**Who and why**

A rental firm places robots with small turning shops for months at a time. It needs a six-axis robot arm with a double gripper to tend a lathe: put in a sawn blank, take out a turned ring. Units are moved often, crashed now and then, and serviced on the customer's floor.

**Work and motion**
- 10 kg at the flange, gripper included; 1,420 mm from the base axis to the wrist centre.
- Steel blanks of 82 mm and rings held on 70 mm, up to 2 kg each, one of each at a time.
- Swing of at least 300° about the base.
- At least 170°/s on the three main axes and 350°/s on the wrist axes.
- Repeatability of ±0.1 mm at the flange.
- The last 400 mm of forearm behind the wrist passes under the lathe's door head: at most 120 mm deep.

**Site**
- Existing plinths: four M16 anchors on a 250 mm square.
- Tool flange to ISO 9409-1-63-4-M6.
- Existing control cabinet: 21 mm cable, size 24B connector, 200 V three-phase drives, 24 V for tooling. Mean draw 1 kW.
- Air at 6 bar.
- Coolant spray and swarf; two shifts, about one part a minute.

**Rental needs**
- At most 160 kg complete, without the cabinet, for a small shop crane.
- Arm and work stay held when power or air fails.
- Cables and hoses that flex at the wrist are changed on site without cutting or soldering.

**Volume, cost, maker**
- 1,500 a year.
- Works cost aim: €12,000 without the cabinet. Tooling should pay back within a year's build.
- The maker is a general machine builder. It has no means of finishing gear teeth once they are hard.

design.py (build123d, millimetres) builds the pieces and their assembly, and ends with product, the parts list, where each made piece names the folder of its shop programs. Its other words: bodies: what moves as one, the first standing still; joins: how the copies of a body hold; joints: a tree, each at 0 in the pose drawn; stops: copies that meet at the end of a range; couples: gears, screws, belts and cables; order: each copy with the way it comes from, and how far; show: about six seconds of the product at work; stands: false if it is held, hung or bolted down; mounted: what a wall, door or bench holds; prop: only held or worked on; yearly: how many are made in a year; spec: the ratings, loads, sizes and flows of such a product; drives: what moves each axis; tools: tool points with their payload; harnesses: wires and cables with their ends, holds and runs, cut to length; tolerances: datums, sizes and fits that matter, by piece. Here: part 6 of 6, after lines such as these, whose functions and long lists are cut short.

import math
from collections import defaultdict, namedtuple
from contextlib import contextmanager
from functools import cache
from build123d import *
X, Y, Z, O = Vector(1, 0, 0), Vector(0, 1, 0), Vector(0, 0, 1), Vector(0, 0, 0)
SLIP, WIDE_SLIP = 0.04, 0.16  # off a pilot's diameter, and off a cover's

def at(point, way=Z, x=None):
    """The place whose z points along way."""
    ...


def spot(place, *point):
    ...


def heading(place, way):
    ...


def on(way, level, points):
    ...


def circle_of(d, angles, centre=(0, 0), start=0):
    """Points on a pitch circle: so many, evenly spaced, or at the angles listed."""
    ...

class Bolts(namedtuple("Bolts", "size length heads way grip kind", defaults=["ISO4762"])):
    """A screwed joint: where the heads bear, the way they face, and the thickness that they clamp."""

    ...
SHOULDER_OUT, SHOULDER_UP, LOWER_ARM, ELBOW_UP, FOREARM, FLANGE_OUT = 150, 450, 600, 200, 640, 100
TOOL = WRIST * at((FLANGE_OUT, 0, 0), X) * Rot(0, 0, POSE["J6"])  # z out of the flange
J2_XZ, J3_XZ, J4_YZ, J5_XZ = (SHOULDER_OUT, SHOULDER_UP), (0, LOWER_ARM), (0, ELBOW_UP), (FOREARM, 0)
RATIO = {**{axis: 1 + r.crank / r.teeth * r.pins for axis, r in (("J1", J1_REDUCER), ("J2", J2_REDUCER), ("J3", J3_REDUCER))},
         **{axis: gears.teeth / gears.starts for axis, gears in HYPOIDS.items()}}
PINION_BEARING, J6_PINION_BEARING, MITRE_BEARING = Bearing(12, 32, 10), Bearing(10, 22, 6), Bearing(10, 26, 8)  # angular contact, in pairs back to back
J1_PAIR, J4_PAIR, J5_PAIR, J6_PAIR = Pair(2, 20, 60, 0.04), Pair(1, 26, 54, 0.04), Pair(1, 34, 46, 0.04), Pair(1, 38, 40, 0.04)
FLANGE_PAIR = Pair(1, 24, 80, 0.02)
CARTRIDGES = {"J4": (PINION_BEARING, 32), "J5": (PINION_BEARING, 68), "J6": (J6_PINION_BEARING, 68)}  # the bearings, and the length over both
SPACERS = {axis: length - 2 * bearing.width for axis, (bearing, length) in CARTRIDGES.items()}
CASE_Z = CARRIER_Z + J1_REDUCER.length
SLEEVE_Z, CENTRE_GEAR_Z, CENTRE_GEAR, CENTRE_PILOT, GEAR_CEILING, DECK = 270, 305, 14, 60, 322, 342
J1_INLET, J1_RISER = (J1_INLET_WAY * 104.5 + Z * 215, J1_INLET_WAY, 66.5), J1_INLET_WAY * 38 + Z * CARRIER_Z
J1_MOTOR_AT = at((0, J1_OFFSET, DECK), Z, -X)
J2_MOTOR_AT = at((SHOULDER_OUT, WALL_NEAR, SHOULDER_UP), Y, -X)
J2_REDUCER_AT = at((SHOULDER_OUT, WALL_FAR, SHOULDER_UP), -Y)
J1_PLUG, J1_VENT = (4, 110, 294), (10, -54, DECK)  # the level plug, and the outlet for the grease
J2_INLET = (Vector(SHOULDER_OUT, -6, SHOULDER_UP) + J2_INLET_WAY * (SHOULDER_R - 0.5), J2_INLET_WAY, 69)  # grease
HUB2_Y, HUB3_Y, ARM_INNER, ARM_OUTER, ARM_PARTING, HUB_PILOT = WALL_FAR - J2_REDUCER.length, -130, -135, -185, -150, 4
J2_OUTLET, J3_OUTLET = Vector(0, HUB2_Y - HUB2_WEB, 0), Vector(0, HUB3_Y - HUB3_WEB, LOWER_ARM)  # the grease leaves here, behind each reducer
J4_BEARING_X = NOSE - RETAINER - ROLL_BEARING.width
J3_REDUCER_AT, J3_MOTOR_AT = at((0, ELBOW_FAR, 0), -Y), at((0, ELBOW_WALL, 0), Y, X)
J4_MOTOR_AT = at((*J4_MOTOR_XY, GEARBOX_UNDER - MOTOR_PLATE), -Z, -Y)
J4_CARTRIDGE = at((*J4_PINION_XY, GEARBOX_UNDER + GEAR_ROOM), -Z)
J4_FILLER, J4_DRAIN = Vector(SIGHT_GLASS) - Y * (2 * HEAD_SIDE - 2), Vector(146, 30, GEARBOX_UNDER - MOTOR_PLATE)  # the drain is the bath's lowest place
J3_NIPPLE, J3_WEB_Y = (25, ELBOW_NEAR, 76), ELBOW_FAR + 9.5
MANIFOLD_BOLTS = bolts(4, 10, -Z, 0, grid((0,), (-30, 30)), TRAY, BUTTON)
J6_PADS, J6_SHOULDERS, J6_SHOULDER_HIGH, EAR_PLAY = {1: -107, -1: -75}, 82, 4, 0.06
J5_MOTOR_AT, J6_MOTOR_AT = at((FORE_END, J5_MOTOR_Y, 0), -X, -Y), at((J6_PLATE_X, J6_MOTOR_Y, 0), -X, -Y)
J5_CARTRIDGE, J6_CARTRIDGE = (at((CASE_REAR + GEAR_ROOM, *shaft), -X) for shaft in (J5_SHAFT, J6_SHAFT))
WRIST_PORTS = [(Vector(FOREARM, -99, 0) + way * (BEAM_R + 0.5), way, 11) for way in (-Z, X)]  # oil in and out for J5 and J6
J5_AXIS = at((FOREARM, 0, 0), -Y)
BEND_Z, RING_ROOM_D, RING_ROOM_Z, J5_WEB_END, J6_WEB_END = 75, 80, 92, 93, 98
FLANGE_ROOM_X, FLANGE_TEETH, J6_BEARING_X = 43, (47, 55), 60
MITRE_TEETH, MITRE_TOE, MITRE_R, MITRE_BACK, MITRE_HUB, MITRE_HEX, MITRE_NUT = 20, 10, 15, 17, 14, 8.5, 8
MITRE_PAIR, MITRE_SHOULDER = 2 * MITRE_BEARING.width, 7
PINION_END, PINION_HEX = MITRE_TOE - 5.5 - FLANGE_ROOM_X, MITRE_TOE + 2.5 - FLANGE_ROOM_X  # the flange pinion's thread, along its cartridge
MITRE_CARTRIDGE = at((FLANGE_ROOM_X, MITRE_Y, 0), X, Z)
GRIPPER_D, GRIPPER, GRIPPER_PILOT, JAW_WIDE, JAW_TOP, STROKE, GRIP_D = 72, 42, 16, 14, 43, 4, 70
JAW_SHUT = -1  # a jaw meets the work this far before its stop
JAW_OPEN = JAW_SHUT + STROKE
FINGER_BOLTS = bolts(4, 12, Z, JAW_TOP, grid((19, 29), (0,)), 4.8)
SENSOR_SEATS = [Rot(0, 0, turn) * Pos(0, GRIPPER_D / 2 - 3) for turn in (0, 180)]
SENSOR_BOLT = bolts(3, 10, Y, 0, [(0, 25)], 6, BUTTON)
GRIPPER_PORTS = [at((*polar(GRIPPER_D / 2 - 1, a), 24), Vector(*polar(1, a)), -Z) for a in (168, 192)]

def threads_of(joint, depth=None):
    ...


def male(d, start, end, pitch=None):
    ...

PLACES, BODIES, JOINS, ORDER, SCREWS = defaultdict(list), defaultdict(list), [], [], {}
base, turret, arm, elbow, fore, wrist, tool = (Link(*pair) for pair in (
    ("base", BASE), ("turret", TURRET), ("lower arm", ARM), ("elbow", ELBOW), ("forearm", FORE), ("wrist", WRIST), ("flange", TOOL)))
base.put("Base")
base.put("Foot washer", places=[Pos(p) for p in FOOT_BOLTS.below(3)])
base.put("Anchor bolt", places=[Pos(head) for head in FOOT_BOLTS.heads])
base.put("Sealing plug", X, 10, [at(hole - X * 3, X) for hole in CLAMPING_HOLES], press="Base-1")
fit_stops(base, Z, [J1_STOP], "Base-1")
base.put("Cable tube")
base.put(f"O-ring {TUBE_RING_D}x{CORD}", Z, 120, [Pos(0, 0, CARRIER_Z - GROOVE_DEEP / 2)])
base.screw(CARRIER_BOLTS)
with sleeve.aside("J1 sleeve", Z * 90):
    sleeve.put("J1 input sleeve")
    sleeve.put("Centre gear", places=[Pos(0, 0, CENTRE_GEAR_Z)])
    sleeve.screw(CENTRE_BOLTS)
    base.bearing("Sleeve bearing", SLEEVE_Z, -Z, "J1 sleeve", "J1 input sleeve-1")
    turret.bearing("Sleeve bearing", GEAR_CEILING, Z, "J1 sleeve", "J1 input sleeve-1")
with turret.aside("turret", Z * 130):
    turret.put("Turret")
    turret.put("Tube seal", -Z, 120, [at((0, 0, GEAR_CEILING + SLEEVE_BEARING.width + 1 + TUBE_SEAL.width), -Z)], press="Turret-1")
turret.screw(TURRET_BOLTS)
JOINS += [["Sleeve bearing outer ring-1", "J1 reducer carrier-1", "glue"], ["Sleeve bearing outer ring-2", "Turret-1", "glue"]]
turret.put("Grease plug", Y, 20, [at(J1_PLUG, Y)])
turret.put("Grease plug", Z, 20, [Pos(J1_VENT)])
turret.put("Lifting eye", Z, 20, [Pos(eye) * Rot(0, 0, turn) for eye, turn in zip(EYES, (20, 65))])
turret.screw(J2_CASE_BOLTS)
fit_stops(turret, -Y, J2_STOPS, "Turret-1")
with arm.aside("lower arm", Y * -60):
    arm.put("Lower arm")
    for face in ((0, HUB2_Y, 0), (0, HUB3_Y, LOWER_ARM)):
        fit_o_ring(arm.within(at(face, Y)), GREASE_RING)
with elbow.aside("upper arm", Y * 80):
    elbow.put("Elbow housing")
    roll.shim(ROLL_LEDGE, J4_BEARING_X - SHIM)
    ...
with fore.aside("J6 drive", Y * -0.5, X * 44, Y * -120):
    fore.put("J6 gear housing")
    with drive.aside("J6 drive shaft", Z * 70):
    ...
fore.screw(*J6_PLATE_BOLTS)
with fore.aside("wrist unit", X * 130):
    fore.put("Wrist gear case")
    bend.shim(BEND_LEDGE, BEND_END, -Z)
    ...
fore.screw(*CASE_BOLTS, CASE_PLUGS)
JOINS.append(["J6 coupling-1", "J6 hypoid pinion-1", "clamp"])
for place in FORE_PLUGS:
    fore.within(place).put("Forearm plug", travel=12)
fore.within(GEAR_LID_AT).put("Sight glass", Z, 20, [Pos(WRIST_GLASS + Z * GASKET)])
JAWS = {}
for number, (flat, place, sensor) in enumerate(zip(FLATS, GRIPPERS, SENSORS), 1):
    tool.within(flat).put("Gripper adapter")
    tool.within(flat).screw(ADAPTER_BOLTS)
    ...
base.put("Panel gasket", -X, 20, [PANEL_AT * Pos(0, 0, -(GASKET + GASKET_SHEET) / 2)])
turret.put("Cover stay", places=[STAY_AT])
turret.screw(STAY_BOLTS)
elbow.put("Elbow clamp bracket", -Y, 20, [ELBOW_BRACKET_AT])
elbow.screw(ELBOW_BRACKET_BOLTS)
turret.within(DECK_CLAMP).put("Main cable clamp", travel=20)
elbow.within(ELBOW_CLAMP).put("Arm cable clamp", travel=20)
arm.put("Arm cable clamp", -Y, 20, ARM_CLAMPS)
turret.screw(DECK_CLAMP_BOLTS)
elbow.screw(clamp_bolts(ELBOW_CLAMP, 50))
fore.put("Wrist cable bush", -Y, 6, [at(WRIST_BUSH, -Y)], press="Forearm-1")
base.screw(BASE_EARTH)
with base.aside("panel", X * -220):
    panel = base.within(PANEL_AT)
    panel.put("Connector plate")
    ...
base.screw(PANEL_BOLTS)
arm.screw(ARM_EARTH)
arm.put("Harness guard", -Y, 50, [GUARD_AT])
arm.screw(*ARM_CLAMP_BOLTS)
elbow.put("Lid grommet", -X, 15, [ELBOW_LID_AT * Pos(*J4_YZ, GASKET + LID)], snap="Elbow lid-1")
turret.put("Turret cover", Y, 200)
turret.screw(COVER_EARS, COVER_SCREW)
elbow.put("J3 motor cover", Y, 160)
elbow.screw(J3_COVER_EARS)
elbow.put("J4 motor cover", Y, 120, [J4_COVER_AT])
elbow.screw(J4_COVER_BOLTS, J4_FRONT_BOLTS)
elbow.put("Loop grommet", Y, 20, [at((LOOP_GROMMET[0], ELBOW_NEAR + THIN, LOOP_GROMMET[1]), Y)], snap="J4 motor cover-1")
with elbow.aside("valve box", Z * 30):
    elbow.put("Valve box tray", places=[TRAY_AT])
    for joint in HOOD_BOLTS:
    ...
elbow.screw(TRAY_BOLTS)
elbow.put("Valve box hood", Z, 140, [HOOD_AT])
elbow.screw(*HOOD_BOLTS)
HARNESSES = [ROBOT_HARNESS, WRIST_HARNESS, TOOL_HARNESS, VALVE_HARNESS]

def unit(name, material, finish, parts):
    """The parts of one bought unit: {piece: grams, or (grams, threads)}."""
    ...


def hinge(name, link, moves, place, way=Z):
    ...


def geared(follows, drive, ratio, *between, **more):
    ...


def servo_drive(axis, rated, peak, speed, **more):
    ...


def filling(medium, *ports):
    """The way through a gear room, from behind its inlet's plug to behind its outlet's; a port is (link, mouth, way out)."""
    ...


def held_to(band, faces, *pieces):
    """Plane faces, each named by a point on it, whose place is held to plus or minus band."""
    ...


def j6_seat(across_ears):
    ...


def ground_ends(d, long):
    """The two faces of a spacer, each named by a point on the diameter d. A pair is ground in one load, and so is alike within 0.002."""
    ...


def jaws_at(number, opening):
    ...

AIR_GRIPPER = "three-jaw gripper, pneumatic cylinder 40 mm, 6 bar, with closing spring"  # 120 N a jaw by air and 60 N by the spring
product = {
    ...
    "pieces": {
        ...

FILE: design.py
        **unit("manifold with silencers and two 5/2 solenoid valves 24 V 1 W", "aluminium", "aluminium", {"Valve manifold": (380, threads_of(MANIFOLD_BOLTS))}),
        "Board post": {"bought": "STANDOFF M3x12"},
        "Clinch nut": {"bought": "CLINCH M4"},
        **unit(AIR_GRIPPER, "aluminium", "#4a423a paint",
               {"Gripper body": (480, [t for port in GRIPPER_PORTS for t in threads_of(Bolts(5, 0, [port.position], heading(port, Z), 0), 5)]
                                 + [t for groove in SENSOR_SEATS for t in threads_of(SENSOR_BOLT.seen_from(groove.inverse()))])}),
        **unit(AIR_GRIPPER, "steel", "steel", {"Master jaw": (30, threads_of(FINGER_BOLTS))}),
        **unit("push-in air elbow M5, 4 mm", "brass", "brass", {"Air elbow": (6, male(5, 0, -4))}),
        **unit("magnetic jaw sensor 24 V PNP with lamp", "PA6", "#c0283c plastic", {"Jaw sensor": 5}),
    },
    "bodies": dict(BODIES),
    "joins": JOINS,
    "joints": [
        hinge("J1", base, "turret", Pos(0, 0, CASE_Z)),
        hinge("J2", turret, "lower arm", J2_REDUCER_AT, -Z),
        hinge("J3", arm, "elbow", Pos(0, HUB3_Y, LOWER_ARM), -Y),
        hinge("J4", elbow, "forearm", Pos(J4_BEARING_X, *J4_YZ), X),
        hinge("J5", fore, "wrist", J5_AXIS * Pos(0, 0, BEND_Z)),
        hinge("J6", wrist, "flange", Pos(J6_BEARING_X), X),
        hinge("J1 sleeve", turret, "J1 sleeve", Pos(0, 0, CENTRE_GEAR_Z)),
        hinge("J1 rotor", turret, "J1 rotor", J1_MOTOR_AT),
        hinge("J2 rotor", turret, "J2 rotor", J2_MOTOR_AT),
        hinge("J3 rotor", elbow, "J3 rotor", J3_MOTOR_AT),
        hinge("J4 pinion", elbow, "J4 pinion", J4_CARTRIDGE),
        hinge("J4 rotor", elbow, "J4 rotor", J4_MOTOR_AT),
        hinge("J5 pinion", fore, "J5 pinion", J5_CARTRIDGE),
        hinge("J5 rotor", fore, "J5 rotor", J5_MOTOR_AT),
        hinge("flange pinion", wrist, "flange pinion", MITRE_CARTRIDGE),
        hinge("J6 ring", wrist, "J6 ring", at((0, -BEND_Z, 0), -Y)),
        hinge("J6 pinion", fore, "J6 pinion", J6_CARTRIDGE),
        hinge("J6 rotor", fore, "J6 rotor", J6_MOTOR_AT),
        *[{"name": jaw, "type": "slide", "on": "flange", "moves": jaw, "at": spot(frame, 24, 0, GRIPPER - 7), "axis": heading(frame, X), "range": [JAW_SHUT, JAW_OPEN]}
          for jaw, (frame, _, _) in JAWS.items()],
    ],
    "stops": [{"joint": jaw, "at": end, "between": pair} for jaw, (_, *pair) in JAWS.items() for end in (JAW_SHUT, JAW_OPEN)],
    "couples": [
        geared("J1 sleeve", "J1", -RATIO["J1"], "J1 input sleeve-1", "J1 reducer crank-1", unit=True),
        geared("J1 rotor", "J1 sleeve", -J1_PAIR.wheel / J1_PAIR.pinion, "J1 pinion-1", "Centre gear-1"),
        geared("J2 rotor", "J2", RATIO["J2"], "J2 input gear-1", "J2 reducer crank-1", unit=True),
        geared("J3 rotor", "J3", RATIO["J3"], "J3 input gear-1", "J3 reducer crank-1", unit=True),
        geared("J4 pinion", "J4", -RATIO["J4"], "J4 hypoid pinion-1", "J4 ring gear-1", unit=True),
        geared("J4 rotor", "J4 pinion", -J4_PAIR.wheel / J4_PAIR.pinion, "J4 motor pinion-1", "J4 spur wheel-1"),
        geared("J5 pinion", "J5", RATIO["J5"], "J5 hypoid pinion-1", "J5 ring gear-1", unit=True),
        geared("J5 rotor", "J5 pinion", -J5_PAIR.wheel / J5_PAIR.pinion, "J5 motor pinion-1", "J5 spur wheel-1"),
        geared("flange pinion", "J6", -FLANGE_PAIR.wheel / FLANGE_PAIR.pinion, "Flange pinion-1", "Flange gear-1"),
        geared("J6 ring", "flange pinion", -1, "Mitre drive gear-1", "Mitre driven gear-1", unit=True),
        geared("J6 pinion", "J6 ring", RATIO["J6"], "J6 hypoid pinion-1", "J6 ring gear-1", unit=True),  # it also turns with J5
        geared("J6 rotor", "J6 pinion", -J6_PAIR.wheel / J6_PAIR.pinion, "Wrist motor pinion-1", "Wrist spur wheel-1"),
    ],
    "drives": [
        servo_drive("J1", 370, 1000, 210), servo_drive("J2", 490, 1200, 190), servo_drive("J3", 230, 600, 210),
        servo_drive("J4", 28, 80, 400), servo_drive("J5", 26, 75, 400), servo_drive("J6", 10, 15, 600, **{"with": "J5"}),  # the hypoids pass 60 to 80%; the controller limits J6's peak for the flange pair
        # One piston moves a gripper's three jaws together; each is listed with its share
        *[{"joint": jaw, "by": pair, "rated": 180, "peak": 200, "speed": 40} for jaw, (_, *pair) in JAWS.items()],
    ],
    "tools": [{"on": "Tool flange-1", "at": TOOL.position, "payload_kg": 10}],
    "harnesses": HARNESSES,
    "order": ORDER,
    "tolerances": {
        # The J6 drive sits on two pads at once, and between their shoulders
        **held_to(0.015, j6_seat(J6_SHOULDERS), "Forearm"),
        **held_to(0.015, j6_seat(J6_SHOULDERS - EAR_PLAY), "J6 motor plate"),
        **{f"{axis} {ring} spacer": ground_ends(d, SPACERS[axis]) for axis, (bearing, _) in CARTRIDGES.items()
           for ring, d in (("inner", bearing.bore + 2), ("outer", bearing.outer - 2))},
        "Mitre spacer": ground_ends(MITRE_BEARING.bore + 2, MITRE_SHOULDER),
        **held_to(0.01, on(Z, PINION_HEX + 5, circle_of(MITRE_HEX - SLIP, 6, start=30)), "Flange pinion"),
        **held_to(0.03, on(Z, PINION_HEX + 5, circle_of(MITRE_HEX, 6, start=30)), "Mitre driven gear"),
    },
    "show": [
        {"move": {"J2": 55, "J3": 72, "J5": -17, **jaws_at(2, JAW_OPEN)}, "seconds": 1.3},
        {"move": {"J6": 58, **jaws_at(2, 0)}, "seconds": 0.6},
        {"move": {"J6": 178}, "seconds": 0.7},
        {"move": {"J2": 15, "J3": 40, "J4": 70, "J5": 10}, "seconds": 1.1},
        {"move": {"J1": -175, "J2": 60, "J3": 50, "J4": 0, "J5": 8, "J6": 0}, "seconds": 1.6},
        {"move": jaws_at(2, JAW_OPEN), "seconds": 0.3},
        {"move": {"J1": 0, "J2": 0, "J3": 0, "J5": 0, **jaws_at(2, 0)}, "seconds": 1.5},
    ],
    "stands": False,
    "mounted": ["Base-1", *[f"Anchor bolt-{k}" for k in range(1, 5)]],
    # 130 kg, and 7 kg for the valve box and gripper
    "spec": {"grams": 137000, "volts": 200, "watts": 1000, "mates": [["Tool flange-1", "PCD 63"]],
             "flows": [filling("grease", (base, *J1_INLET), (turret, J1_VENT, Z)), filling("grease", (turret, *J2_INLET), (arm, J2_OUTLET, -Y)),
                       filling("grease", (elbow, J3_NIPPLE, Y), (arm, J3_OUTLET, -Y)), filling("oil", (elbow, J4_FILLER, -Y), (elbow, J4_DRAIN, -Z)),
                       filling("oil", *[(fore, *port) for port in WRIST_PORTS])]},
}
